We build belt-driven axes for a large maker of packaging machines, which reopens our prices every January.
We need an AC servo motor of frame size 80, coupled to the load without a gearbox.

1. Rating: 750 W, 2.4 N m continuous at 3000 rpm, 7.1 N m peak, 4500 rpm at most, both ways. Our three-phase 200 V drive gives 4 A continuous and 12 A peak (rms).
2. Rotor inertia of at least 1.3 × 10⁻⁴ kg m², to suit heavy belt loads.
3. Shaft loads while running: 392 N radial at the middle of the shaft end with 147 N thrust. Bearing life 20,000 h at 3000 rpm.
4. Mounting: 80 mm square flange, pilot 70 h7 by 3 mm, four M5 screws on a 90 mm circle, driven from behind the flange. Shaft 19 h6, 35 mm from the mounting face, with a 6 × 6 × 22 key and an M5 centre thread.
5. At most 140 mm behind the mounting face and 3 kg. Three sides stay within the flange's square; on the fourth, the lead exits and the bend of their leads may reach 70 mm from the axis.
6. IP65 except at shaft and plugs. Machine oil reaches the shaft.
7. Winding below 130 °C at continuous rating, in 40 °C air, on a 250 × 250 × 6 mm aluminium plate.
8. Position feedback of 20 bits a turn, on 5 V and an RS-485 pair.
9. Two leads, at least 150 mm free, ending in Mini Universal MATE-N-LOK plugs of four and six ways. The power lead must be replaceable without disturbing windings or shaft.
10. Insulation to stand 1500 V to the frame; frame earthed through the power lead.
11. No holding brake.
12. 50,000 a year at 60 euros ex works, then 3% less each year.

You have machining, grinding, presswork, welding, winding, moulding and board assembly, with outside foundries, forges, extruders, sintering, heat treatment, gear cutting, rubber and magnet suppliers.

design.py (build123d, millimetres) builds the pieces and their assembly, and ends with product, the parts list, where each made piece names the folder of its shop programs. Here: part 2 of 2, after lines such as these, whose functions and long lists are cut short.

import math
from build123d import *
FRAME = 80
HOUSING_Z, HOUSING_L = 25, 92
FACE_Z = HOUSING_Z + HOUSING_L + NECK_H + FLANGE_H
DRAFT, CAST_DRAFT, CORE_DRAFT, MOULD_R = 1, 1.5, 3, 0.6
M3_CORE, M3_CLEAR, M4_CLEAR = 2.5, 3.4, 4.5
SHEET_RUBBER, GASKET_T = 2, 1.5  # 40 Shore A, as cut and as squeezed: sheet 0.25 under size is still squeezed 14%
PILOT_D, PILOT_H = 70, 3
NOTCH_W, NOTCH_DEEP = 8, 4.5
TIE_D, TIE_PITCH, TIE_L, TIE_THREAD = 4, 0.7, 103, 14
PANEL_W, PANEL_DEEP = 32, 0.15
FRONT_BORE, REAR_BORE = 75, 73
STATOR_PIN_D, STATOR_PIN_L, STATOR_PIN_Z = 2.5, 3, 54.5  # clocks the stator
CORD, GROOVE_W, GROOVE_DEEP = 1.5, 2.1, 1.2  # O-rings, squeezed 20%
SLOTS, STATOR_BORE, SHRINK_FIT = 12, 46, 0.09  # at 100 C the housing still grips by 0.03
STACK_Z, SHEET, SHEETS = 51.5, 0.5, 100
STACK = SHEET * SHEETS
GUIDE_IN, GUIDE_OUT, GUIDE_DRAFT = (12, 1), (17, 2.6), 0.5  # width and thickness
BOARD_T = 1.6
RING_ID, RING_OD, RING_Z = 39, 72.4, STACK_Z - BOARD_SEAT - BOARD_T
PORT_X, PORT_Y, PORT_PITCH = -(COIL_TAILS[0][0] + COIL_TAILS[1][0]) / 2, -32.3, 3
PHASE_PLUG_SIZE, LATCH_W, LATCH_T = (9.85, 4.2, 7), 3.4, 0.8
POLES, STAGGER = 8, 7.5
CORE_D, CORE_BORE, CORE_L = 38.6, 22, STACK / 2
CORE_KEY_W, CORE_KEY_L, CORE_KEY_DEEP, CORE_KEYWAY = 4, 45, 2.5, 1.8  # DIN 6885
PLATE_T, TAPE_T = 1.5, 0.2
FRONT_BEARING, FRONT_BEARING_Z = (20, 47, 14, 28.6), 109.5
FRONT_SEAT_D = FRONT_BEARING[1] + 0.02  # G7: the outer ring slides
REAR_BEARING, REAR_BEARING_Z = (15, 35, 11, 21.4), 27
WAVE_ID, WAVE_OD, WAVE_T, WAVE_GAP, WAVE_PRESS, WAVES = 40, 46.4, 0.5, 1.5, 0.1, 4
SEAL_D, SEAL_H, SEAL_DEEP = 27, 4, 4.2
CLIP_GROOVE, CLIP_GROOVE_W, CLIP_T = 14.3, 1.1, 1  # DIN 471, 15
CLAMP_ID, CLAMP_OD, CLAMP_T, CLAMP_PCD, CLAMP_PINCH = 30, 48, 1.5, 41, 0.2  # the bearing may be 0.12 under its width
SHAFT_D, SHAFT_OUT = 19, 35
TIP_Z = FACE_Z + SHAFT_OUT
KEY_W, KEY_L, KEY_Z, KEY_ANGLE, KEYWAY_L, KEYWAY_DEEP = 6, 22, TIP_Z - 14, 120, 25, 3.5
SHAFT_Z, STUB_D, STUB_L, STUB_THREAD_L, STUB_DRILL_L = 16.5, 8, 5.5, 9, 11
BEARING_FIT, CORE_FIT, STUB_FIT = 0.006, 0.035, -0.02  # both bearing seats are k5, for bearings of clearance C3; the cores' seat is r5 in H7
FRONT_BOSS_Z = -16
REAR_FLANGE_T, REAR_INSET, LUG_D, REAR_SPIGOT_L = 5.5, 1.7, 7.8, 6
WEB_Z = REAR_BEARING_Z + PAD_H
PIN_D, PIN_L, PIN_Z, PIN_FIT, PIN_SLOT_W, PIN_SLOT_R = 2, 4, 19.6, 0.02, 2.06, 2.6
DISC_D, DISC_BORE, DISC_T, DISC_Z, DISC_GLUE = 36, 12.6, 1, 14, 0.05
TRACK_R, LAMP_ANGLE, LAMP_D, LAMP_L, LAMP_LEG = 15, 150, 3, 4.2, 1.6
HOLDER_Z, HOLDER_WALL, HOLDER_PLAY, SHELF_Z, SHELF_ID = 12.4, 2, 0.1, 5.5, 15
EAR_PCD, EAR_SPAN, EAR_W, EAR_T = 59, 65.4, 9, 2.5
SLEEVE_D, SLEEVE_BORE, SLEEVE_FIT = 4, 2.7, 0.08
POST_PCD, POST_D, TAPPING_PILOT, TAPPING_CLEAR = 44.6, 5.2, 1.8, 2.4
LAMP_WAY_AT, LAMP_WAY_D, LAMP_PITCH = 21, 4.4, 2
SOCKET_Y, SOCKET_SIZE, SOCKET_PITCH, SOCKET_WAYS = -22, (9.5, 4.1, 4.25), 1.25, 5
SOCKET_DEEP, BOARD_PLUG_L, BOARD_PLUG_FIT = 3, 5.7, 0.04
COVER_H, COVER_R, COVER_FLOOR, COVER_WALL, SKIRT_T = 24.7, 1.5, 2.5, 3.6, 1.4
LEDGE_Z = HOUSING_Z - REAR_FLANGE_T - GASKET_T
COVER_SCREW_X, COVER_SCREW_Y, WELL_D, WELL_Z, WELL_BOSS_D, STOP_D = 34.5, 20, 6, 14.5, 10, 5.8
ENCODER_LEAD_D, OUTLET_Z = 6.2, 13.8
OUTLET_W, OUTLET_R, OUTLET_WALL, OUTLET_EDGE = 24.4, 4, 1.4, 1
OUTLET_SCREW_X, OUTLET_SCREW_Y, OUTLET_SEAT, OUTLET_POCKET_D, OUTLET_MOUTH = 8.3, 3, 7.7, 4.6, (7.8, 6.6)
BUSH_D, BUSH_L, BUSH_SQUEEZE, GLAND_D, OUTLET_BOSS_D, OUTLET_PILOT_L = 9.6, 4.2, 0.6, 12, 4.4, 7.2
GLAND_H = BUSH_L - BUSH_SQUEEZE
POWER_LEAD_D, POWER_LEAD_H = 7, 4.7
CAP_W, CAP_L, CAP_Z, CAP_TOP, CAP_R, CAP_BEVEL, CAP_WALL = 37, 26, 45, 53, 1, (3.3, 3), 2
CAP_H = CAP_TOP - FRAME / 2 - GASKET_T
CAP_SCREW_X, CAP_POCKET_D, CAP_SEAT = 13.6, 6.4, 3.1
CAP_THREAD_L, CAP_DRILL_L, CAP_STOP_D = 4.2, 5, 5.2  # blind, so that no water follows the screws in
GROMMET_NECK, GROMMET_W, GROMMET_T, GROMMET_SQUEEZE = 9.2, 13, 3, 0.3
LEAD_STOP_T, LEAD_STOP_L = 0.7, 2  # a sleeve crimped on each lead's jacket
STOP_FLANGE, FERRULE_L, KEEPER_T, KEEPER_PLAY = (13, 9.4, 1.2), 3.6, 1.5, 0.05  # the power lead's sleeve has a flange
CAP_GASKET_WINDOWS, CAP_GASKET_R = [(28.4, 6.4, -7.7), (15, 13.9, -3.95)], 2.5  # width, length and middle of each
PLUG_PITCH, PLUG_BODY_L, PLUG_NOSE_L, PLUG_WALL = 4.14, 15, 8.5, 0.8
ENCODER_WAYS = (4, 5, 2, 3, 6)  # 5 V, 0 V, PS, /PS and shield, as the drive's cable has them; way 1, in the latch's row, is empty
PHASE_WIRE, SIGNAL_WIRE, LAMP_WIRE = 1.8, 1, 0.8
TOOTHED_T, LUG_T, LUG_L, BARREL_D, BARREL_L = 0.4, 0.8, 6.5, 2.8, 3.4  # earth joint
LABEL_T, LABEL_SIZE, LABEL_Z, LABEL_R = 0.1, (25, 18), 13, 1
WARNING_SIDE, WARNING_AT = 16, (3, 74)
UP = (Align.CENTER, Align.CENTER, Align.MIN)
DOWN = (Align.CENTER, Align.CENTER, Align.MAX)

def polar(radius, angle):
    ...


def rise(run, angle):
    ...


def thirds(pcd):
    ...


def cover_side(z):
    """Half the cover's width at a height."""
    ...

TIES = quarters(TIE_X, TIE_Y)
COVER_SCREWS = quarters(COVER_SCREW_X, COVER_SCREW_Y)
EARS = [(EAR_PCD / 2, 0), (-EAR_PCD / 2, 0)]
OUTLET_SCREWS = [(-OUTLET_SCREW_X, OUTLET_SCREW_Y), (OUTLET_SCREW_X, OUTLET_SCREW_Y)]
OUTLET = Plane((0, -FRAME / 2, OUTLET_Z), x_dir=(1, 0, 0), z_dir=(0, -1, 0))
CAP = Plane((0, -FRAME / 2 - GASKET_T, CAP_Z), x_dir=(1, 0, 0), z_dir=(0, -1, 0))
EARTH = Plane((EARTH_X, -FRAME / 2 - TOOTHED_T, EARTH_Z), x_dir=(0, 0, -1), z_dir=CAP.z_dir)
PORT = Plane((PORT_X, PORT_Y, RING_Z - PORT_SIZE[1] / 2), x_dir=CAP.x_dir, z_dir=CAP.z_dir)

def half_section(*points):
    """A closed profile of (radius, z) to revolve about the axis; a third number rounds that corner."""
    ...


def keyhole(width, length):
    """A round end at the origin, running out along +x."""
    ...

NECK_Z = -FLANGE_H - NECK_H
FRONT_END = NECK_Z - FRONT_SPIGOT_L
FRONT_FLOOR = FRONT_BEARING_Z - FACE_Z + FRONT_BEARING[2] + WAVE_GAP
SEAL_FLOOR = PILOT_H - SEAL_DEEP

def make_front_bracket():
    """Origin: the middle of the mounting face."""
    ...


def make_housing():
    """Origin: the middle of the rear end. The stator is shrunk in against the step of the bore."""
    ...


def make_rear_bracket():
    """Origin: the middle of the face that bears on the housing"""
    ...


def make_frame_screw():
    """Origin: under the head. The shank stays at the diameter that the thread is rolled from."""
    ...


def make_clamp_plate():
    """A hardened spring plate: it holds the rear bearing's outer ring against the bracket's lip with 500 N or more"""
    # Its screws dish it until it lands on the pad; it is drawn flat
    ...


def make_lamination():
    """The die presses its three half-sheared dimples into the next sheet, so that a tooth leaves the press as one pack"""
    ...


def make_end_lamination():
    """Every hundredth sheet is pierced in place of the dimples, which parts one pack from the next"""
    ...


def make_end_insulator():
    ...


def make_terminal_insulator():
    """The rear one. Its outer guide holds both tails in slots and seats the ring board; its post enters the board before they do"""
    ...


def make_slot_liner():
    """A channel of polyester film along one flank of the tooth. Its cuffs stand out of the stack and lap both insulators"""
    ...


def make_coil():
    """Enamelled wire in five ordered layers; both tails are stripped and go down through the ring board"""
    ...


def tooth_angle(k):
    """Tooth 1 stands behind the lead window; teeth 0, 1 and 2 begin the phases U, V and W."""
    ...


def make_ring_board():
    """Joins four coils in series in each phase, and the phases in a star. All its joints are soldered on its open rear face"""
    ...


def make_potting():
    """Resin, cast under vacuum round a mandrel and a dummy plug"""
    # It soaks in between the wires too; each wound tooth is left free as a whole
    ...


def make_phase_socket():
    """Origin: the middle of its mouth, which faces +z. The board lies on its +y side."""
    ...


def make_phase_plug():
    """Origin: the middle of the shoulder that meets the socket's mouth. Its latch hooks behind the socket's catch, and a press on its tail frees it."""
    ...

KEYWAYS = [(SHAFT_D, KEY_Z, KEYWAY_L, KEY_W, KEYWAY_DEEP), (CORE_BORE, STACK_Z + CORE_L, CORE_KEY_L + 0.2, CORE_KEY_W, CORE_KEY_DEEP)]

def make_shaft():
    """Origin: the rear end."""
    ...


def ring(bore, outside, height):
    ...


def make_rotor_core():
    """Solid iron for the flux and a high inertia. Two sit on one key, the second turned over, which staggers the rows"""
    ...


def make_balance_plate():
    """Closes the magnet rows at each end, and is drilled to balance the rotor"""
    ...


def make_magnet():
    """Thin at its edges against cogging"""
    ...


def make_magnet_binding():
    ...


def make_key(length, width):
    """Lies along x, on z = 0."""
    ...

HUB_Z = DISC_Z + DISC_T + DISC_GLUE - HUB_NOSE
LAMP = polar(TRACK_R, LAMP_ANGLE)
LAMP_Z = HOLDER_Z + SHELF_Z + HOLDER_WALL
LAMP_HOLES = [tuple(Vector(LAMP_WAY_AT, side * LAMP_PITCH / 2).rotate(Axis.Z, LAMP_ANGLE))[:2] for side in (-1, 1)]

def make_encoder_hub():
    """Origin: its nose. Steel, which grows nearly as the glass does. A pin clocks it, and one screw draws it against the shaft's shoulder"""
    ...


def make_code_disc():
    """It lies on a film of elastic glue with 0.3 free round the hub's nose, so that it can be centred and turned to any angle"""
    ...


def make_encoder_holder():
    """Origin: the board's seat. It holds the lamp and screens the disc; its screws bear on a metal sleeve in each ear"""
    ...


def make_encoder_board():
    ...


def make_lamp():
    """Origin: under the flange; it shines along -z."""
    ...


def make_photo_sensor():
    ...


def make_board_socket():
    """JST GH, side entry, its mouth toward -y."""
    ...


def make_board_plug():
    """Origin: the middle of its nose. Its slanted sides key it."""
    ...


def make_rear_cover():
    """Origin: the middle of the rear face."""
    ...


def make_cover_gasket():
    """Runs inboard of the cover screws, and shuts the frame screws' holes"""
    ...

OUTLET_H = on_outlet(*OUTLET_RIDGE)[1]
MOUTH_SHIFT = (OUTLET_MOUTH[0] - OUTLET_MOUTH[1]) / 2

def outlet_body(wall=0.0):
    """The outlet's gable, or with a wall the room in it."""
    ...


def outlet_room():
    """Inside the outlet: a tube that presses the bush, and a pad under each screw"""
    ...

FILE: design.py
def make_encoder_outlet():
    """Origin: where the lead leaves the cover; z outward, y toward the flange. The lead starts its bend in the oblong mouth."""
    with BuildPart() as outlet:
        add(outlet_body())
        add(outlet_room(), mode=Mode.SUBTRACT)
        # Round where it presses the bush
        with Locations((0, 0, GLAND_H)):
            Cone(OUTLET_MOUTH[1] / 2 - 0.1, OUTLET_MOUTH[1] / 2 - 0.05, OUTLET_WALL, align=UP, mode=Mode.SUBTRACT)
        with BuildSketch(Plane.XY.offset(GLAND_H + OUTLET_WALL)):
            with Locations((0, MOUTH_SHIFT)):
                SlotOverall(*OUTLET_MOUTH, rotation=90)
        with BuildSketch(Plane.XY.offset(OUTLET_SEAT)):
            with Locations(*OUTLET_SCREWS):
                Circle(OUTLET_POCKET_D / 2)
        extrude(amount=OUTLET_H, taper=-DRAFT, mode=Mode.SUBTRACT)
        with Locations(*OUTLET_SCREWS):
            Hole(TAPPING_CLEAR / 2)
    return outlet.part


def make_encoder_bush():
    """The outlet squeezes it by 14%, so that it bulges into the encoder lead and seals it"""
    with BuildPart() as bush:
        Cone(BUSH_D / 2, BUSH_D / 2 + rise(BUSH_L, DRAFT), BUSH_L, align=UP)
        Hole(ENCODER_LEAD_D / 2)
    return bush.part


def cap_body(wall=0.0):
    """The cap's bevelled block, or with a wall the room in it."""
    half, high, (wide, deep) = CAP_W / 2 - wall, CAP_H - wall, (size * (1 - wall / 6) for size in CAP_BEVEL)
    with BuildPart() as body:
        with BuildSketch():
            RectangleRounded(2 * half, CAP_L - 2 * wall, CAP_R)
        extrude(amount=high, taper=DRAFT)
        with BuildSketch(Plane.XZ):
            for side in (-1, 1):
                Polygon(*[(side * (half - wide), high), (side * half, high - deep), (side * half, high)][::side], align=None)
        extrude(amount=CAP_L, both=True, mode=Mode.SUBTRACT)
        fillet([edge for edge in body.edges() if edge.bounding_box().min.Z > 1], MOULD_R)
    return body.part


def grommet_neck(width=GROMMET_NECK):
    """The arch in the cap's front wall, seen along the lead."""
    with BuildSketch() as sketch:
        with Locations((0, POWER_LEAD_H)):
            Circle(width / 2)
        Trapezoid(width + 2 * rise(POWER_LEAD_H, CORE_DRAFT), POWER_LEAD_H, 90 - CORE_DRAFT, align=(Align.CENTER, Align.MIN))
    return sketch.sketch


GROMMET_Y = CAP_L / 2 - CAP_WALL - rise(CAP_H - CAP_WALL, DRAFT) - GROMMET_T
STOP_Y = GROMMET_Y - KEEPER_T - KEEPER_PLAY - STOP_FLANGE[2] / 2  # the middle of the lead stop's flange


def cap_room():
    with BuildPart() as room:
        add(cap_body(CAP_WALL))
        for turn in (0, 180):
            extrude(Rot(0, 0, turn) * Pos(CAP_SCREW_X, 0) * keyhole(CAP_POCKET_D + 1.6 * CAP_WALL, CAP_W / 2), CAP_H, taper=-DRAFT, mode=Mode.SUBTRACT)
        # Two channels take the lead stop's flange against pull and push, and the roof keeps it from turning
        with BuildSketch(Plane.XY.offset(CAP_H - CAP_WALL)):
            with Locations((0, STOP_Y)):
                Rectangle(STOP_FLANGE[0] + 2 * (KEEPER_T + 2 * KEEPER_PLAY), 2 * (GROMMET_Y - STOP_Y))
                Rectangle(STOP_FLANGE[0] + 4 * KEEPER_PLAY, STOP_FLANGE[2] + 2 * KEEPER_PLAY, mode=Mode.SUBTRACT)
                Rectangle(POWER_LEAD_D + 2 * LEAD_STOP_T + 0.4, CAP_L, mode=Mode.SUBTRACT)
        extrude(amount=CAP_WALL - CAP_H, taper=GUIDE_DRAFT, mode=Mode.SUBTRACT)
        extrude(Plane.XZ.offset(-GROMMET_Y - GROMMET_T) * grommet_neck(), -2 * CAP_WALL)
    return room.part


def make_power_cap():
    """Origin: the middle of its rim; z outward, y toward the flange."""
    with BuildPart() as cap:
        add(cap_body())
        add(cap_room(), mode=Mode.SUBTRACT)
        for turn in (0, 180):
            extrude(Rot(0, 0, turn) * Pos(CAP_SCREW_X, 0, CAP_SEAT) * keyhole(CAP_POCKET_D, CAP_W / 2), CAP_H, taper=-DRAFT, mode=Mode.SUBTRACT)
            # A foot under each screw lands on the housing and limits the gasket's squeeze
            extrude(Rot(0, 0, turn) * Pos(CAP_SCREW_X, 0) * keyhole(CAP_STOP_D, CAP_W / 2 - CAP_SCREW_X - 0.1), -GASKET_T)
        with GridLocations(2 * CAP_SCREW_X, 0, 2, 1):
            Hole(M3_CLEAR / 2)
    return cap.part


def make_power_grommet():
    """z along the lead. Its neck is squeezed 20% between the lead and the cap's arch, and the cap's roof presses it on the gasket."""
    with BuildPart() as grommet:
        with BuildSketch():
            RectangleRounded(GROMMET_W, CAP_H - CAP_WALL + GROMMET_SQUEEZE, 0.5, align=(Align.CENTER, Align.MIN))
        extrude(amount=GROMMET_T)
        extrude(grommet_neck(GROMMET_NECK + GROMMET_SQUEEZE), CAP_L / 2 - GROMMET_Y, dir=(0, 0, 1))
        with Locations((0, POWER_LEAD_H)):
            Hole((POWER_LEAD_D - GROMMET_SQUEEZE) / 2)
    return grommet.part


def make_cap_gasket():
    """Runs inboard of the cap's screws, round the plug's window and the earth lug."""
    with BuildPart() as gasket:
        with BuildSketch():
            RectangleRounded(CAP_W - 0.2, CAP_L - 0.2, CAP_R)
            for width, length, y in CAP_GASKET_WINDOWS:
                with Locations((0, y)):
                    RectangleRounded(width, length, CAP_GASKET_R, mode=Mode.SUBTRACT)
            with PolarLocations(CAP_SCREW_X, 2):
                add(keyhole(CAP_STOP_D + 0.4, CAP_W / 2), mode=Mode.SUBTRACT)
        extrude(amount=SHEET_RUBBER)
    return gasket.part


def make_rating_label():
    with BuildPart() as label:
        with BuildSketch():
            RectangleRounded(*LABEL_SIZE, LABEL_R)
        extrude(amount=LABEL_T)
    return label.part


def make_warning_label():
    with BuildPart() as label:
        with BuildSketch() as sketch:
            RegularPolygon(WARNING_SIDE / math.sqrt(3), 3, rotation=180)
            fillet(sketch.vertices(), LABEL_R / 2)
        extrude(amount=LABEL_T)
    return label.part


# ---------------------------------------------------------------- standard parts

def make_inner_ring(bore, outside, width, shoulder):
    with BuildPart() as inner:
        add(ring(bore, shoulder, width))
        chamfer(inner.edges().filter_by(GeomType.CIRCLE).group_by(SortBy.RADIUS)[0], 0.3)
        with Locations((0, 0, width / 2)):
            Torus(shoulder / 2 + width / 5, width / 3.5 + 0.03, mode=Mode.SUBTRACT)
    return inner.part


def make_outer_ring(bore, outside, width, shoulder):
    with BuildPart() as outer:
        add(ring(shoulder + 0.6, outside, width))
        chamfer(outer.edges().filter_by(GeomType.CIRCLE).group_by(SortBy.RADIUS)[-1], 0.3)
        with Locations((0, 0, width / 2)):
            Torus(shoulder / 2 + width / 5, width / 3.5)  # the row of balls
    return outer.part


def make_wave_washer():
    """At 126 N/mm, squeezed from 2.5 to 1.5 high, it presses with 126 N; it is drawn a tenth into the bearing and the seat's floor"""
    swing, steps = (WAVE_GAP + 2 * WAVE_PRESS - WAVE_T) / 2, 8
    with BuildPart() as washer:
        for half_wave in range(2 * WAVES):
            for k in range(steps + 1):
                angle = (half_wave + k / steps) * 180 / WAVES
                with BuildSketch(Plane((*polar((WAVE_ID + WAVE_OD) / 4, angle), WAVE_GAP / 2 + swing * math.cos(math.radians(WAVES * angle))),
                                       x_dir=(*polar(1, angle), 0), z_dir=(*polar(1, angle - 90), 0))):
                    Rectangle((WAVE_OD - WAVE_ID) / 2, WAVE_T)
            loft()
    return washer.part


def make_oil_seal():
    """Origin: its open side, which faces the oil. Its lip is drawn a tenth into the shaft, and its steel case and garter spring are left out"""
    lip, outside = SHAFT_D / 2 - 0.1, SEAL_D / 2
    with BuildPart() as seal:
        revolve(half_section((outside - 1, 0), (outside, 0), (outside, SEAL_H), (lip + 0.8, SEAL_H), (lip + 0.8, SEAL_H / 2), (lip, 1.2), (lip, 0.8),
                             (lip + 0.7, 0.3), (lip + 1.7, 0.3), (lip + 1.7, SEAL_H - 1), (outside - 1, SEAL_H - 1)), Axis.Z)
    return seal.part


def make_o_ring(bore):
    with BuildPart() as o_ring:
        Torus((bore + CORD) / 2, CORD / 2)
    return o_ring.part


def make_circlip():
    with BuildPart() as clip:
        with BuildSketch():
            with Locations((-0.5, 0)):
                Circle(CLIP_GROOVE / 2 + 1.7)
            with Locations(*[polar(CLIP_GROOVE / 2 + 1.8, angle) for angle in (-16, 16)]):
                Circle(1.8)
                Circle(0.85, mode=Mode.SUBTRACT)
            Circle(CLIP_GROOVE / 2, mode=Mode.SUBTRACT)
            Rectangle(CLIP_GROOVE, 1.6, align=(Align.MIN, Align.CENTER), mode=Mode.SUBTRACT)
        extrude(amount=CLIP_T)
    return clip.part


def make_pan_screw(d, length, head_d, head_h, point=None):
    """Pan head with a cross recess; a tapping screw has a point."""
    tip = [(0.2, -length), (d / 2, point - length)] if point else [(0.38 * d, -length), (d / 2, 0.12 * d - length)]
    with BuildPart() as screw:
        revolve(half_section((0, -length), *tip, (d / 2, 0), (head_d / 2, 0), (head_d / 2, head_h), (0, head_h)), Axis.Z)
        fillet(screw.edges().filter_by(GeomType.CIRCLE).sort_by(Axis.Z)[-1], head_h / 2)
        with BuildSketch(Plane.XY.offset(head_h)):
            Rectangle(head_d / 2, d / 5)
            Rectangle(d / 5, head_d / 2)
        extrude(amount=-head_h * 0.6, mode=Mode.SUBTRACT)
    return screw.part


def make_pin(d, length):
    with BuildPart() as pin:
        Cylinder(d / 2, length, align=UP)
        chamfer(pin.edges().filter_by(GeomType.CIRCLE), d / 10)
    return pin.part


def make_lead_stop(lead):
    return ring(lead, lead + 2 * LEAD_STOP_T, LEAD_STOP_L)


def make_power_lead_stop():
    """Origin: the middle of its flange; the crimped sleeve points along -z."""
    with BuildPart() as stop:
        with BuildSketch():
            RectangleRounded(*STOP_FLANGE[:2], 1)
        extrude(amount=STOP_FLANGE[2] / 2, both=True)
        Cylinder(POWER_LEAD_D / 2 + LEAD_STOP_T, FERRULE_L, align=DOWN)
        Hole(POWER_LEAD_D / 2)
    return stop.part


def make_toothed_washer():
    with BuildPart() as washer:
        with BuildSketch():
            Circle(3)
            with PolarLocations(3, 8):
                Rectangle(1.6, 0.8, mode=Mode.SUBTRACT)
            Circle(1.6, mode=Mode.SUBTRACT)
        extrude(amount=TOOTHED_T)
    return washer.part


def make_earth_lug():
    """Ring terminal for M3; its barrel lies along +y."""
    with BuildPart() as lug:
        with BuildSketch():
            Circle(2.8)
            Rectangle(BARREL_D - 0.8, LUG_L, align=(Align.CENTER, Align.MIN))
            Circle(1.6, mode=Mode.SUBTRACT)
        extrude(amount=LUG_T)
        with Locations(Plane((0, LUG_L, BARREL_D / 2 + 0.1), z_dir=(0, 1, 0))):
            Cylinder(BARREL_D / 2, BARREL_L, align=DOWN)
            Cylinder(PHASE_WIRE / 2, BARREL_L - 1, align=DOWN, mode=Mode.SUBTRACT)
    return lug.part


def make_plug(columns):
    """Two rows of ways. Origin: the middle of the face that the wires enter; it points along +z, its latch on +y."""
    wide, high, way = columns * PLUG_PITCH + 2 * PLUG_WALL, 2 * PLUG_PITCH + 2 * PLUG_WALL, PLUG_PITCH - 0.5
    with BuildPart() as plug:
        with BuildSketch():
            RectangleRounded(wide, high, PLUG_WALL)
        extrude(amount=PLUG_BODY_L)
        with BuildSketch(Plane.XY.offset(PLUG_BODY_L)):
            with GridLocations(PLUG_PITCH, PLUG_PITCH, columns, 2):
                RectangleRounded(way, way, 0.6)
        extrude(amount=PLUG_NOSE_L)
        with BuildSketch(Plane.YZ):
            Polygon(*[(high / 2 + y, PLUG_BODY_L + z) for y, z in ((0, -4), (1.4, -4), (1.8, -10), (2.8, -10), (2.4, 6), (1.4, 7), (0.4, 5), (1.4, 5), (1.4, -2), (0, -2))], align=None)
        extrude(amount=1.7, both=True)
        with GridLocations(PLUG_PITCH, PLUG_PITCH, columns, 2):
            Box(way - 0.6, way - 0.6, 4, align=UP, mode=Mode.SUBTRACT)
            with Locations((0, 0, PLUG_BODY_L)):
                Cylinder(way / 2 - 0.5, PLUG_NOSE_L, align=UP, mode=Mode.SUBTRACT)
                Cylinder(0.6, PLUG_NOSE_L - 1, align=UP)
    return plug.part


# ---------------------------------------------------------------- leads

POWER_PLUG = Plane((-56, 17, 140), x_dir=(16, 18, 0), z_dir=(-18, 16, 3))
ENCODER_PLUG = Plane((-55, 9, 114), x_dir=(-11, 0, 19), z_dir=(-19, 10, -11))
JACKET_END = CAP.from_local_coords((0, STOP_Y - FERRULE_L, POWER_LEAD_H))
POWER_ROUTE = [JACKET_END, CAP.from_local_coords((0, CAP_L / 2 + 1, POWER_LEAD_H)), (-2, -47, 77), (-7, -48, 95), (-10, -48, 111), (-11, -47, 126), (-12, -43, 141),
               (-11, -35, 155), (-12, -25, 163), (-15, -13, 165), (-21, -2, 161), (-28, 5, 155), (-36, 9, 147), (-44, 11, 141)]
ENCODER_STOP = OUTLET.offset(cover_side(OUTLET_Z - ENCODER_LEAD_D) - FRAME / 2 - COVER_WALL - LEAD_STOP_L + rise(COVER_H - LEDGE_Z, DRAFT))
ENCODER_ROUTE = [ENCODER_STOP.origin, OUTLET.from_local_coords((0, 0, GLAND_H - 1)), (0, -60, 31), (-1, -60, 46), (-3, -59, 62), (-8, -58, 80), (-12, -57, 96), (-17, -54, 110),
                 (-21, -50, 125), (-26, -44, 135), (-30, -37, 142), (-36, -26, 146), (-41, -14, 144), (-44, -4, 136), (-45, 1, 129), (-48, 4, 122)]
EARTH_LOOP, EARTH_LOOP_R = Plane(CAP.from_local_coords((9, -8.3, 4.3)), x_dir=(1, 0, 0), z_dir=(0, 0, -1)), 3.8  # in the cap
SHRINK_TUBE = 1.4  # thickens each lead's end


def route(points, first=None, last=None):
    """Each point of a cable with the way that it runs there."""
    points = [Vector(p) for p in points]
    legs = [(b - a).normalized() for a, b in zip(points, points[1:])]
    ways = [Vector(first) if first else legs[0], *[a + b for a, b in zip(legs, legs[1:])], Vector(last) if last else legs[-1]]
    return [(p, way.normalized()) for p, way in zip(points, ways)]


def cable(d, finish, stations):
    return {"d": d, "finish": finish, "through": [["frame", list(p), list(way)] for p, way in stations]}


def leads():
    """Both leads, their cores at each end, and the lamp's two wires."""
    sleeve = "#2e2c24 rubber"
    power, encoder = route(POWER_ROUTE), route(ENCODER_ROUTE)
    power[1], encoder[1], encoder[2] = (power[1][0], power[0][1]), (encoder[1][0], encoder[0][1]), (encoder[2][0], power[0][1])
    found = [cable(POWER_LEAD_D, sleeve, power[:-1]), cable(POWER_LEAD_D + SHRINK_TUBE, "black rubber", power[-2:]),
             cable(ENCODER_LEAD_D, sleeve, encoder[:-3]), cable(ENCODER_LEAD_D + SHRINK_TUBE, "black rubber", encoder[-4:])]
    red, white, black, green = "#c0281e plastic", "white plastic", "black plastic", "#3f8a46 plastic"

    def into_plug(plug, end, d, cores):
        point, way = end
        for finish, x, y in cores:
            across = (plug.x_dir * x + plug.y_dir * y) * (d + 0.3)
            across -= way * across.dot(way)
            found.append(cable(d, finish, [(point + across, way), (plug.from_local_coords((x * PLUG_PITCH, y * PLUG_PITCH, 4)), plug.z_dir)]))

    into_plug(POWER_PLUG, power[-1], PHASE_WIRE, [(red, 0.5, 0.5), (white, -0.5, 0.5), (black, 0.5, -0.5), (green, -0.5, -0.5)])
    signals = [white, black, "#8fc4e8 plastic", "#6b4a9a plastic", "#555555 plastic"]  # 5 V, 0 V, PS, /PS, shield
    into_plug(ENCODER_PLUG, encoder[-1], SIGNAL_WIRE, [(finish, 1 - (way - 1) % 3, 0.5 - (way - 1) // 3) for finish, way in zip(signals, ENCODER_WAYS)])
    # In the cap the phases run straight to their plug; the earth core loops to its lug, three times as long, and goes taut last
    down, up, inward, apart = Vector(0, 0, -1), Vector(0, 0, 1), Vector(0, 1, 0), PHASE_WIRE / 2 + 0.25
    for k, (finish, x, y) in enumerate([(red, -apart, apart), (white, -apart, -apart), (black, apart, apart)]):
        way_in = PORT.from_local_coords(((k - 1) * PORT_PITCH, 0, PHASE_PLUG_SIZE[2] - 1))
        found.append(cable(PHASE_WIRE, finish, [(JACKET_END + Vector(x, y, 0), down), (way_in, inward)]))
    loop = [(EARTH_LOOP.from_local_coords(polar(EARTH_LOOP_R, angle)), EARTH_LOOP.from_local_coords(polar(1, angle - 90)) - EARTH_LOOP.origin) for angle in (90, 0, -90)]
    found.append(cable(PHASE_WIRE, green, [(JACKET_END + Vector(apart, -apart, 0), down), *loop,
                                           (EARTH.from_local_coords((0, LUG_L - 1, BARREL_D / 2 + 0.1)), -EARTH.y_dir)]))
    point, way = encoder[0]
    for k, finish in enumerate(signals):
        way_in = Vector((k - 2) * SOCKET_PITCH, SOCKET_Y - SOCKET_SIZE[1] / 2 + SOCKET_DEEP - BOARD_PLUG_L + 1, HOLDER_Z - BOARD_T - SOCKET_SIZE[2] / 2)
        found.append(cable(SIGNAL_WIRE, finish, [(point + Vector((k - 2) * (SIGNAL_WIRE + 0.05), 0, 0), -way), (way_in, inward)]))
    for finish, hole in zip((red, black), LAMP_HOLES):
        outward, turn = Vector(*polar(1, LAMP_ANGLE)), (LAMP_WAY_AT - TRACK_R) / 2
        bend = Vector(*hole, LAMP_Z + LAMP_LEG)
        found.append(cable(LAMP_WIRE, finish, [(bend - outward * 2 * turn, up), (bend - outward * turn + up * turn, outward), (bend, down), (Vector(*hole, HOLDER_Z), down)]))
    return found


if __name__ == "__main__":
    teeth = [Rot(0, 0, tooth_angle(k)) * Pos(0, 0, STACK_Z) for k in range(SLOTS)]
    over = Pos(0, 0, STACK) * Rot(0, 180, 0)
    from_rear = lambda x, y, z: Pos(x, y, z) * Rot(0, 180, 0)
    on_board = from_rear(0, 0, HOLDER_Z)
    in_cap = lambda y, z: Location(CAP) * Location(Plane((0, y, z), x_dir=(-1, 0, 0), z_dir=(0, 1, 0)))
    on_rotor = Rot(0, 0, KEY_ANGLE)
    in_keyway = [on_rotor * Location(Plane((d / 2 - deep, 0, z), x_dir=(0, 0, 1), z_dir=(1, 0, 0))) for d, z, _, _, deep in KEYWAYS]
    magnet_places = [(row, k * 360 / POLES + (0.5 - row) * STAGGER) for row in range(2) for k in range(POLES)]
    lamination, end_lamination, liner, coil = make_lamination(), make_end_lamination(), make_slot_liner(), make_coil()
    end_insulator, terminal_insulator, core, magnet = make_end_insulator(), make_terminal_insulator(), make_rotor_core(), make_magnet()
    frame_screw, balance_plate, sleeve = make_frame_screw(), make_balance_plate(), ring(SLEEVE_BORE, SLEEVE_D, EAR_T)
    m3x6, m3x8, m3x10 = (make_pan_screw(3, length, 5.6, 2.4) for length in (6, 8, 10))
    m25x8, tapping = make_pan_screw(2.5, 8, 5, 2.1), make_pan_screw(2.2, 8, 4.2, 1.8, point=1.8)
    assembly = Compound(children=[
        Pos(0, 0, HOUSING_Z) * make_housing(),  # Housing-1
        Pos(0, 0, FACE_Z) * make_front_bracket(),  # Front bracket-1
        Pos(0, 0, HOUSING_Z) * make_rear_bracket(),  # Rear bracket-1
        *[Pos(x, y, FACE_Z - NOTCH_DEEP) * frame_screw for x, y in TIES],  # Frame screw
        Pos(0, 0, FACE_Z + (NECK_Z + FRONT_END) / 2) * make_o_ring(FRONT_BORE - 2 * CORD),  # Front O-ring-1
        Pos(0, 0, HOUSING_Z + REAR_SPIGOT_L / 2) * make_o_ring(REAR_BORE - 2 * CORD),  # Rear O-ring-1
        *[tooth * Pos(0, 0, k * SHEET) * lamination for tooth in teeth for k in range(SHEETS - 1)],  # Lamination
        *[tooth * Pos(0, 0, STACK - SHEET) * end_lamination for tooth in teeth],  # End lamination
        *[tooth * Pos(0, 0, STACK) * end_insulator for tooth in teeth],  # End insulator
        *[tooth * Rot(0, 180, 0) * terminal_insulator for tooth in teeth],  # Terminal insulator
        *[tooth * side * liner for tooth in teeth for side in (Pos(), over)],  # Slot liner
        *[tooth * coil for tooth in teeth],  # Coil
        Pos(0, 0, RING_Z) * make_ring_board(),  # Ring board-1
        Location(PORT) * make_phase_socket(),  # Phase socket-1
        Location(PORT) * make_phase_plug(),  # Phase plug-1
        Location(Plane((0, -REAR_BORE / 2, STATOR_PIN_Z), z_dir=CAP.z_dir)) * make_pin(STATOR_PIN_D, STATOR_PIN_L),  # Stator pin-1
        Pos() * make_potting(),  # Potting-1
        on_rotor * Pos(0, 0, SHAFT_Z) * make_shaft(),  # Shaft-1
        in_keyway[1] * make_key(CORE_KEY_L, CORE_KEY_W),  # Core key-1
        *[on_rotor * place * core for place in (Pos(0, 0, STACK_Z + STACK) * Rot(180, 0, 0), Pos(0, 0, STACK_Z))],  # Rotor core
        *[on_rotor * Pos(0, 0, STACK_Z + row * CORE_L) * Rot(0, 0, angle) * magnet for row, angle in magnet_places],  # Magnet
        *[Pos(0, 0, z) * balance_plate for z in (STACK_Z + STACK, STACK_Z - PLATE_T)],  # Balance plate
        Pos(0, 0, STACK_Z - PLATE_T) * make_magnet_binding(),  # Magnet binding-1
        in_keyway[0] * make_key(KEY_L, KEY_W),  # Key-1
        Pos(0, 0, FRONT_BEARING_Z) * make_inner_ring(*FRONT_BEARING),  # Front bearing inner ring-1
        Pos(0, 0, FRONT_BEARING_Z) * make_outer_ring(*FRONT_BEARING),  # Front bearing outer ring-1
        Pos(0, 0, REAR_BEARING_Z) * make_inner_ring(*REAR_BEARING),  # Rear bearing inner ring-1
        Pos(0, 0, REAR_BEARING_Z) * make_outer_ring(*REAR_BEARING),  # Rear bearing outer ring-1
        Pos(0, 0, FACE_Z + FRONT_FLOOR - WAVE_GAP) * make_wave_washer(),  # Wave washer-1
        from_rear(0, 0, FACE_Z + SEAL_FLOOR + SEAL_H) * make_oil_seal(),  # Oil seal-1
        Pos(0, 0, REAR_BEARING_Z - CLIP_T) * make_circlip(),  # Circlip-1
        Pos(0, 0, REAR_BEARING_Z - CLAMP_T) * make_clamp_plate(),  # Clamp plate-1
        *[from_rear(x, y, REAR_BEARING_Z - CLAMP_T) * m3x8 for x, y in thirds(CLAMP_PCD)],  # Clamp screw
        Pos(0, 0, HOLDER_Z) * make_encoder_holder(),  # Encoder holder-1
        *[Pos(x, y, WEB_Z - EAR_T) * sleeve for x, y in EARS],  # Holder sleeve
        *[from_rear(x, y, WEB_Z - EAR_T) * m25x8 for x, y in EARS],  # Holder screw
        Pos(*LAMP, LAMP_Z) * Rot(0, 0, LAMP_ANGLE) * make_lamp(),  # Encoder lamp-1
        on_rotor * Pos(0, 0, HUB_Z) * make_encoder_hub(),  # Encoder hub-1
        on_rotor * Pos(PIN_SLOT_R + 0.1, 0, PIN_Z) * Rot(0, 90, 0) * make_pin(PIN_D, PIN_L),  # Hub pin-1
        Pos(0, 0, DISC_Z) * make_code_disc(),  # Code disc-1
        from_rear(0, 0, HUB_Z) * m3x10,  # Hub screw-1
        on_board * make_encoder_board(),  # Encoder board-1
        Pos(*LAMP, HOLDER_Z) * Rot(0, 0, LAMP_ANGLE) * make_photo_sensor(),  # Photo sensor-1
        on_board * Pos(0, SOCKET_Y, BOARD_T) * make_board_socket(),  # Board socket-1
        on_board * Pos(0, SOCKET_Y - SOCKET_SIZE[1] / 2 + SOCKET_DEEP, BOARD_T + SOCKET_SIZE[2] / 2) * make_board_plug(),  # Board plug-1
        *[from_rear(x, y, HOLDER_Z - BOARD_T) * tapping for x, y in thirds(POST_PCD)],  # Board screw
        Pos(0, 0, LEDGE_Z) * make_cover_gasket(),  # Cover gasket-1
        Pos() * make_rear_cover(),  # Rear cover-1

        *[from_rear(x, y, WELL_Z) * m3x10 for x, y in COVER_SCREWS],  # Cover screw
        Location(ENCODER_STOP) * make_lead_stop(ENCODER_LEAD_D),  # Encoder lead stop-1
        Location(OUTLET) * make_encoder_bush(),  # Encoder bush-1
        Location(OUTLET) * make_encoder_outlet(),  # Encoder outlet-1
        *[Location(OUTLET) * Pos(x, y, OUTLET_SEAT) * tapping for x, y in OUTLET_SCREWS],  # Outlet screw
        Location(EARTH) * Pos(0, 0, -TOOTHED_T) * make_toothed_washer(),  # Toothed washer-1
        Location(EARTH) * make_earth_lug(),  # Earth lug-1
        Location(EARTH) * Pos(0, 0, LUG_T) * m3x6,  # Earth screw-1
        Location(CAP) * Pos(0, 0, -GASKET_T) * make_cap_gasket(),  # Cap gasket-1
        in_cap(GROMMET_Y, 0) * make_power_grommet(),  # Power grommet-1
        in_cap(STOP_Y, POWER_LEAD_H) * make_power_lead_stop(),  # Power lead stop-1
        Location(CAP) * make_power_cap(),  # Power cap-1
        *[Location(CAP) * Pos(x, 0, CAP_SEAT) * m3x8 for x in (-CAP_SCREW_X, CAP_SCREW_X)],  # Cap screw
        Location(POWER_PLUG) * make_plug(2),  # Power plug-1
        Location(ENCODER_PLUG) * make_plug(3),  # Encoder plug-1
        Location(Plane((cover_side(LABEL_Z), 0, LABEL_Z), x_dir=(0, 1, 0), z_dir=(1, 0, -rise(1, DRAFT)))) * make_rating_label(),  # Rating label-1
        Location(Plane((FRAME / 2 - PANEL_DEEP, *WARNING_AT), x_dir=(0, 1, 0), z_dir=(1, 0, 0))) * make_warning_label(),  # Warning label-1
    ])

    def copies(name, count, first=1):
        return [f"{name}-{k}" for k in range(first, first + count)]

    def put(names, way, travel):
        return {"put": [names] if isinstance(names, str) else names, "from": list(way), "travel": travel}

    def made(folder, material, finish, **more):
        return {"folder": folder, "material": material, "finish": finish, **more}

    def segment(k):
        """The sheets, insulators, liners and coil of one tooth."""
        sheets = [*copies("Lamination", SHEETS - 1, k * (SHEETS - 1) + 1), f"End lamination-{k + 1}"]
        return sheets, [f"Terminal insulator-{k + 1}", f"End insulator-{k + 1}"], copies("Slot liner", 2, 2 * k + 1), f"Coil-{k + 1}"

    FRONT, REAR, KEY_SIDE = (0, 0, 1), (0, 0, -1), (*polar(1, KEY_ANGLE), 0)
    magnets, cores = copies("Magnet", 2 * POLES), copies("Rotor core", 2)
    stator_joins, segment_groups = [], []
    for k in range(SLOTS):
        sheets, insulators, liners, winding = segment(k)
        stator_joins += [[a, b, "press"] for a, b in zip(sheets, sheets[1:])]  # dimple into dimple
        # The housing is shrunk on the ring of twelve segments, and that grip carries the torque; the pin and resin in the seam back it up when hot
        stator_joins += [[sheets[0], "Housing-1", "glue"], [winding, "Ring board-1", "solder"]]  # the first sheet also lies on the bore's step
        # The wound wire holds insulators and liners on the tooth, and the potting then sets them
        stator_joins += [[insulators[0], sheets[0], "glue"], [insulators[1], sheets[-1], "glue"]]
        stator_joins += [[sheets[SHEETS // 2], film, "glue"] for film in liners] + [[winding, end, "glue"] for end in insulators]
        # A pack is stacked in the die, a sheet a stroke, and is handled as one
        segment_groups += [{"group": f"pack {k + 1}", "steps": [put(sheet, FRONT, 2) for sheet in sheets]}, {"group": f"segment {k + 1}", "steps": [
            put(f"@pack {k + 1}", FRONT, 10), put(insulators[0], REAR, 6), put(insulators[1], FRONT, 6),
            *[put(film, (*polar(1, tooth_angle(k) + turn), 0), 10) for film, turn in zip(liners, (0, 180))], {"put": [winding], "in_place": "wound"}]}]

    product = {
        "name": "AC servo motor, 750 W, frame 80, high inertia",
        "yearly": 50000,
        "pieces": {
            "Housing": made("housing", "aluminium 6063-T6", "#cfcbc2 anodised aluminium"),
            "Front bracket": made("front_bracket", "aluminium A380", "aluminium"),
            "Rear bracket": made("rear_bracket", "aluminium A380", "black paint",
                                 threads=[{"male": False, "d": TIE_D, "pitch": TIE_PITCH, "from": [x, y, 0], "to": [x, y, -REAR_FLANGE_T]} for x, y in TIES]),
            "Frame screw": made("frame_screw", "bolt steel 23MnB4", "blackened steel",
                                threads=[{"male": True, "d": TIE_D, "pitch": TIE_PITCH, "from": [0, 0, -TIE_L], "to": [0, 0, TIE_THREAD - TIE_L]}]),
            "Lamination": made("lamination", "electrical steel M400-50A", "steel"),
            "End lamination": made("end_lamination", "electrical steel M400-50A", "steel"),
            "End insulator": made("end_insulator", "PBT-GF30 V0", "#e9e4d4 plastic"),
            "Terminal insulator": made("terminal_insulator", "PBT-GF30 V0", "#e9e4d4 plastic"),
            "Slot liner": made("slot_liner", "PET", "#f1eee2 plastic"),
            "Coil": made("coil", "copper", "copper", flexible=True),
            "Ring board": made("ring_board", "FR4", "green"),
            "Shaft": made("shaft", "steel C45", "steel"),
            "Rotor core": made("rotor_core", "sintered steel", "steel"),
            "Balance plate": made("balance_plate", "brass C260", "brass"),
            "Clamp plate": made("clamp_plate", "steel C45", "blackened steel"),
            "Encoder holder": made("encoder_holder", "PBT-GF30", "#2a2a2a plastic"),
            "Encoder hub": made("encoder_hub", "free-cutting steel 11SMnPb30", "blackened steel"),
            "Encoder board": made("encoder_board", "FR4", "green"),
            "Rear cover": made("rear_cover", "PBT-GF30 V0", "#141617 plastic"),
            "Cover gasket": made("cover_gasket", "rubber NBR", "black rubber"),
            "Encoder outlet": made("encoder_outlet", "PBT-GF30 V0", "#1e1b19 plastic"),
            "Encoder bush": made("encoder_bush", "rubber NBR", "black rubber"),
            "Power cap": made("power_cap", "PBT-GF30 V0", "#201f1b plastic"),
            "Power grommet": made("power_grommet", "rubber NBR", "black rubber"),
            "Cap gasket": made("cap_gasket", "rubber NBR", "black rubber"),
            "Rating label": made("rating_label", "PET", "#c4c5c0 plastic"),
            "Warning label": made("warning_label", "PET", "#e0bd1e plastic"),
            "Magnet": {"bought": "sintered NdFeB arc magnet N45UH, 25 x 14.7 x 3, nickel plated, unmagnetised", "material": "neodymium", "finish": "nickel", "grams": 6.7},
            "Magnet binding": {"bought": "resin-impregnated glass banding tape, 0.2 thick", "material": "glass fibre", "finish": "#d9c58a plastic", "grams": 2.8},
            "Key": {"bought": "parallel key DIN 6885 A 6x6x22", "material": "steel C45", "finish": "steel", "grams": 5.8},
            "Core key": {"bought": "parallel key DIN 6885 A 4x4x45", "material": "steel C45", "finish": "steel", "grams": 5.5},
            "Potting": {"bought": "alumina-filled epoxy potting resin, class F, 1 W/(m K)", "material": "epoxy", "finish": "#3a3d42 plastic", "grams": 45},
            "Stator pin": {"bought": "ISO2338 2.5x3"},
            "Front bearing inner ring": {"bought": "BEARING 6204-2RS C3", "material": "bearing steel 100Cr6", "finish": "steel"},
            "Front bearing outer ring": {"bought": "BEARING 6204-2RS C3", "material": "bearing steel 100Cr6", "finish": "steel"},
            "Rear bearing inner ring": {"bought": "BEARING 6202-2RS C3", "material": "bearing steel 100Cr6", "finish": "steel"},
            "Rear bearing outer ring": {"bought": "BEARING 6202-2RS C3", "material": "bearing steel 100Cr6", "finish": "steel"},
            "Wave washer": {"bought": "wave washer for a 47 mm bearing seat, 40 x 46.4 x 0.5, four waves, free height 2.5", "material": "spring steel", "finish": "blackened steel", "grams": 1.7, "flexible": True},
            "Circlip": {"bought": "circlip DIN 471 15x1", "material": "spring steel", "finish": "blackened steel", "grams": 0.7, "flexible": True},
            "Oil seal": {"bought": "rotary shaft lip seal 19x27x4 NBR", "material": "rubber NBR", "finish": "black rubber", "grams": 2},
            "Front O-ring": {"bought": "ORING 72x1.5"},
            "Rear O-ring": {"bought": "ORING 70x1.5"},
            "Code disc": {"bought": "chrome-on-glass encoder code disc 36 x 12.6 x 1, 2048 lines", "material": "glass", "finish": "clear", "grams": 2.3},
            "Encoder lamp": {"bought": "red LED 3 mm, 660 nm, 20 mA, collimating lens", "material": "epoxy", "finish": "clear", "grams": 0.1},
            "Photo sensor": {"bought": "phased-array optical encoder sensor, optoQFN 5x5, 3.3 V", "material": "epoxy", "finish": "black plastic", "grams": 0.1},
            "Board socket": {"bought": "JST GH socket SM05B-GHS-TB, 5 ways", "material": "PA6", "finish": "#efe9d8 plastic", "grams": 0.2},
            "Board plug": {"bought": "JST GH plug GHR-05V-S with contacts", "material": "PA6", "finish": "#efe9d8 plastic", "grams": 0.2},
            "Phase socket": {"bought": "Micro-Fit 3.0 header, 3 ways, side entry, surface mount, 600 V 8.5 A, 125 C grade", "material": "LCP", "finish": "black plastic", "grams": 0.9},
            "Phase plug": {"bought": "Micro-Fit 3.0 latching plug, 3 ways, with contacts, 600 V 8.5 A, 125 C grade", "material": "PA6", "finish": "black plastic", "grams": 0.9},
            "Power plug": {"bought": "Mini Universal MATE-N-LOK plug 172167-1, 4 pins, 600 V 9 A", "material": "PA6", "finish": "#efe4c8 plastic", "grams": 2.5},
            "Encoder plug": {"bought": "Mini Universal MATE-N-LOK plug 172168-1, 6 ways, 5 pins", "material": "PA6", "finish": "#efe4c8 plastic", "grams": 3.2},
            "Earth lug": {"bought": "crimp ring terminal M3 for 0.75 mm2", "material": "copper", "finish": "tin", "grams": 0.3},
            "Power lead stop": {"bought": "crimp flange with ferrule for a 7 mm cable jacket, 13 x 9.4", "material": "brass", "finish": "tin", "grams": 1.3},
            "Encoder lead stop": {"bought": "crimp sleeve for a 6.2 mm cable jacket, 2 long", "material": "brass", "finish": "tin", "grams": 0.3},
            "Toothed washer": {"bought": "toothed lock washer DIN 6797 A 3.2", "material": "spring steel", "finish": "zinc steel", "grams": 0.05},
            "Earth screw": {"bought": "ISO7045 M3x6"},
            "Clamp screw": {"bought": "ISO7045 M3x8"},
            "Hub screw": {"bought": "ISO7045 M3x10"},
            "Hub pin": {"bought": "ISO2338 2x4"},
            "Holder sleeve": {"bought": "knurled compression limiter for M2.5, 4 x 2.7 x 2.5", "material": "brass", "finish": "brass", "grams": 0.15},
            "Holder screw": {"bought": "ISO7045 M2.5x8"},
            "Board screw": {"bought": "TAPPING 2.2x8"},
            "Cover screw": {"bought": "ISO7045 M3x10", "finish": "blackened steel"},
            "Cap screw": {"bought": "ISO7045 M3x8", "finish": "blackened steel"},
            "Outlet screw": {"bought": "TAPPING 2.2x8", "finish": "blackened steel"},
        },
        "bodies": {
            "frame": ["Housing-1"],
            "rotor": ["Shaft-1", "Core key-1", *cores, *magnets, *copies("Balance plate", 2), "Magnet binding-1", "Key-1", "Front bearing inner ring-1",
                      "Rear bearing inner ring-1", "Circlip-1", "Encoder hub-1", "Hub pin-1", "Code disc-1", "Hub screw-1"],
        },
        "joins": [
            *stator_joins,
            *[[name, "Shaft-1", "press"] for name in ("Core key-1", *cores, *copies("Balance plate", 2), "Front bearing inner ring-1", "Rear bearing inner ring-1", "Key-1")],
            *[[name, cores[1 - row], "glue"] for name, (row, _) in zip(magnets, magnet_places)],
            *[[plate, name, "glue"] for plate, name in zip(copies("Balance plate", 2), cores)],
            *[["Magnet binding-1", name, "glue"] for name in copies("Balance plate", 2)],
            ["Circlip-1", "Shaft-1", "snap"],
            ["Oil seal-1", "Front bracket-1", "press"],
            ["Stator pin-1", "Housing-1", "press"],
            ["Potting-1", "Housing-1", "glue"],
            ["Potting-1", "Ring board-1", "glue"],
            ["Phase socket-1", "Ring board-1", "solder"],
            ["Phase plug-1", "Phase socket-1", "snap"],
            *[[name, "Encoder holder-1", "press"] for name in copies("Holder sleeve", 2)],
            ["Hub pin-1", "Encoder hub-1", "press"],
            ["Code disc-1", "Encoder hub-1", "glue"],
            # Thread locker, which a driver undoes
            ["Hub screw-1", "Shaft-1", "glue"],
            *[[name, "Rear bracket-1", "glue"] for name in (*copies("Frame screw", 4), *copies("Clamp screw", 3), *copies("Holder screw", 2))],
            ["Encoder lamp-1", "Encoder holder-1", "glue"],
            ["Photo sensor-1", "Encoder board-1", "solder"],
            ["Board socket-1", "Encoder board-1", "solder"],
            ["Board plug-1", "Board socket-1", "press"],  # its own latch holds it
            ["Rating label-1", "Rear cover-1", "glue"],
            ["Warning label-1", "Housing-1", "glue"],
        ],
        "joints": [{"name": "shaft", "type": "hinge", "on": "frame", "moves": "rotor", "at": [0, 0, FACE_Z], "axis": [0, 0, 1]}],
        "drives": [{"joint": "shaft", "by": ["Coil-1", "Magnet-1"], "rated": 2.4, "peak": 7.1, "speed": 27000, "brake": False}],
        "tools": [{"on": "Shaft-1", "at": [0, 0, FACE_Z + SHAFT_OUT / 2], "payload_kg": 15}],
        # Supply, from a drive in its own cabinet, which also holds the fuses and the stop circuit:
        #   200 V three-phase, 4 A rated and 12 A peak -> power plug -> U red, V white, W black, 0.75 mm2 -> phase plug and socket -> ring board -> coils, in star
        #   protective earth -> power plug -> green-yellow -> lug and screw on the housing -> its bare end faces and the frame screws -> both brackets
        #   all four cores are insulated with ETFE, 600 V 150 C, in a 105 C jacket, since they end in the hot stator
        #   5 V, 0.15 A, and the RS-485 pair -> encoder plug -> shielded lead -> board plug -> encoder board -> lamp wires, 20 mA
        "cables": leads(),
        "order": [
            *segment_groups,
            {"group": "links", "steps": [put("Ring board-1", FRONT, 10), put("Phase socket-1", REAR, 6)]},
            {"group": "stator", "steps": [*[put(f"@segment {k + 1}", FRONT, 70) for k in range(SLOTS)], put("@links", REAR, 8)]},
            # The magnets are laid between the ribs unmagnetised; the bound rotor is magnetised in a fixture that its keyway clocks
            {"group": "rotor", "steps": [
                put("Shaft-1", FRONT, 10), put("Balance plate-1", REAR, 92), put("Core key-1", KEY_SIDE, 6), put(cores[0], REAR, 90), put(cores[1], REAR, 65),
                *[put(name, (*polar(1, KEY_ANGLE + angle), 0), 8) for name, (_, angle) in zip(magnets, magnet_places)],
                put("Balance plate-2", REAR, 40), {"put": ["Magnet binding-1"], "in_place": "wound"},
                put(["Front bearing inner ring-1", "Front bearing outer ring-1"], FRONT, 58)]},
            {"group": "front end", "steps": [put("Front bracket-1", FRONT, 10), put("Front O-ring-1", REAR, 12), put("Wave washer-1", REAR, 20), put("@rotor", REAR, 60)]},
            {"group": "rear end", "steps": [put("Rear bracket-1", FRONT, 10), put("Rear O-ring-1", FRONT, 14)]},
            {"group": "lamp holder", "steps": [put("Encoder holder-1", FRONT, 10), put(copies("Holder sleeve", 2), FRONT, 5), put("Encoder lamp-1", FRONT, 16)]},
            {"group": "hub", "steps": [put("Encoder hub-1", FRONT, 10), put("Hub pin-1", KEY_SIDE, 5)]},
            {"group": "reader", "steps": [put("Encoder board-1", FRONT, 10), put("Photo sensor-1", FRONT, 5), put("Board socket-1", REAR, 5)]},
            {"group": "cover", "steps": [put("Rear cover-1", FRONT, 10), put("Encoder lead stop-1", FRONT, 16)]},
            put("Housing-1", FRONT, 10),
            put("Stator pin-1", CAP.z_dir, 8),
            put("@stator", FRONT, 80),  # on a mandrel, into the housing at 150 C
            {"put": ["Potting-1"], "in_place": "poured"},  # then the flash test, 1500 V
            put("Cap gasket-1", CAP.z_dir, 8),
            put("Toothed washer-1", CAP.z_dir, 8),
            put("Earth lug-1", CAP.z_dir, 8),
            put("Earth screw-1", CAP.z_dir, 10),
            # The power lead comes ready made, with its plugs, lug, stop and grommet on it
            put("Phase plug-1", CAP.z_dir, 22),
            put("Power lead stop-1", CAP.z_dir, 8),
            put("Power grommet-1", CAP.z_dir, 8),
            put("Power cap-1", CAP.z_dir, 16),
            put(copies("Cap screw", 2), CAP.z_dir, 22),
            put("@front end", FRONT, 105),
            put("@rear end", REAR, 26),
            put(copies("Frame screw", 4), FRONT, 112),
            put(["Rear bearing inner ring-1", "Rear bearing outer ring-1"], REAR, 24),
            put("Circlip-1", REAR, 14),
            put("Clamp plate-1", REAR, 14),
            put(copies("Clamp screw", 3), REAR, 20),
            put("@lamp holder", REAR, 16),
            put(copies("Holder screw", 2), REAR, 26),
            put("@hub", REAR, 14),
            put("Hub screw-1", REAR, 15),
            # The disc is centred to 0.002 under a microscope while the shaft turns in its bearings; direct current from U to V then holds the rotor,
            # the disc's index is turned to the lamp, and light sets the glue
            put("Code disc-1", REAR, 6),
            put("@reader", REAR, 8),
            put(copies("Board screw", 3), REAR, 10),  # the angle that is left between index and back EMF is then stored in the controller
            put("Board plug-1", (0, -1, 0), 8),  # its lead slides through the cover until the outlet is screwed down
            put("Cover gasket-1", REAR, 16),
            put("@cover", REAR, 24),
            put(copies("Cover screw", 4), REAR, 28),
            put("Encoder bush-1", OUTLET.z_dir, 8),
            put("Encoder outlet-1", OUTLET.z_dir, 18),
            put(copies("Outlet screw", 2), OUTLET.z_dir, 10),
            put("Oil seal-1", FRONT, 40),  # over a thin sleeve that covers the keyway
            put("Key-1", KEY_SIDE, 8),
            put(["Rating label-1", "Warning label-1"], (1, 0, 0), 5),
            put(["Power plug-1", "Encoder plug-1"], (-1, 0, 0), 10),
        ],
        "show": [{"move": {"shaft": 90}, "seconds": 0.8}, {"move": {"shaft": 270}, "seconds": 1}, {"move": {"shaft": 0}, "seconds": 1.2},
                 {"move": {"shaft": 1080}, "seconds": 3, "steady": True}],
        "tolerances": {
            "Shaft": {"general": "ISO 2768-mK", "features": [
                {"at": [(REAR_BEARING[0] + BEARING_FIT) / 2, 0, REAR_BEARING_Z + REAR_BEARING[2] / 2 - SHAFT_Z], "size": [-0.005, 0.003]},  # k5
                {"at": [(FRONT_BEARING[0] + BEARING_FIT) / 2, 0, FRONT_BEARING_Z + FRONT_BEARING[2] / 2 - SHAFT_Z], "size": [-0.004, 0.005]},  # k5
                {"at": [-(CORE_BORE + CORE_FIT) / 2, 0, STACK_Z + CORE_L - SHAFT_Z], "size": [-0.007, 0.002]},  # r5
                {"at": [0, 0, KEY_Z - SHAFT_Z], "d": SHAFT_D, "size": "h6"}]},
            "Front bracket": {"general": "ISO 2768-mK", "features": [
                {"at": [0, 0, PILOT_H / 2], "d": PILOT_D, "size": "h7"},
                {"at": [FRONT_SEAT_D / 2, 0, (FRONT_BOSS_Z + FRONT_FLOOR) / 2], "size": [-0.011, 0.014]}]},  # G7
        },
        "spec": {
            "grams": 2500, "volts": 200, "watts": 750, "ip": 65,
            "mates": [["Front bracket-1", "PCD 90"]],
            "loads": [{"on": "Shaft-1", "newtons": 392, "way": [0, 1, 0], "at": [0, 0, FACE_Z + SHAFT_OUT / 2]},
                      {"on": "Shaft-1", "newtons": 147, "way": [0, 0, -1], "at": [0, 0, TIP_Z]}, {"joint": "shaft", "newton_metres": 7.1}],
        },
    }
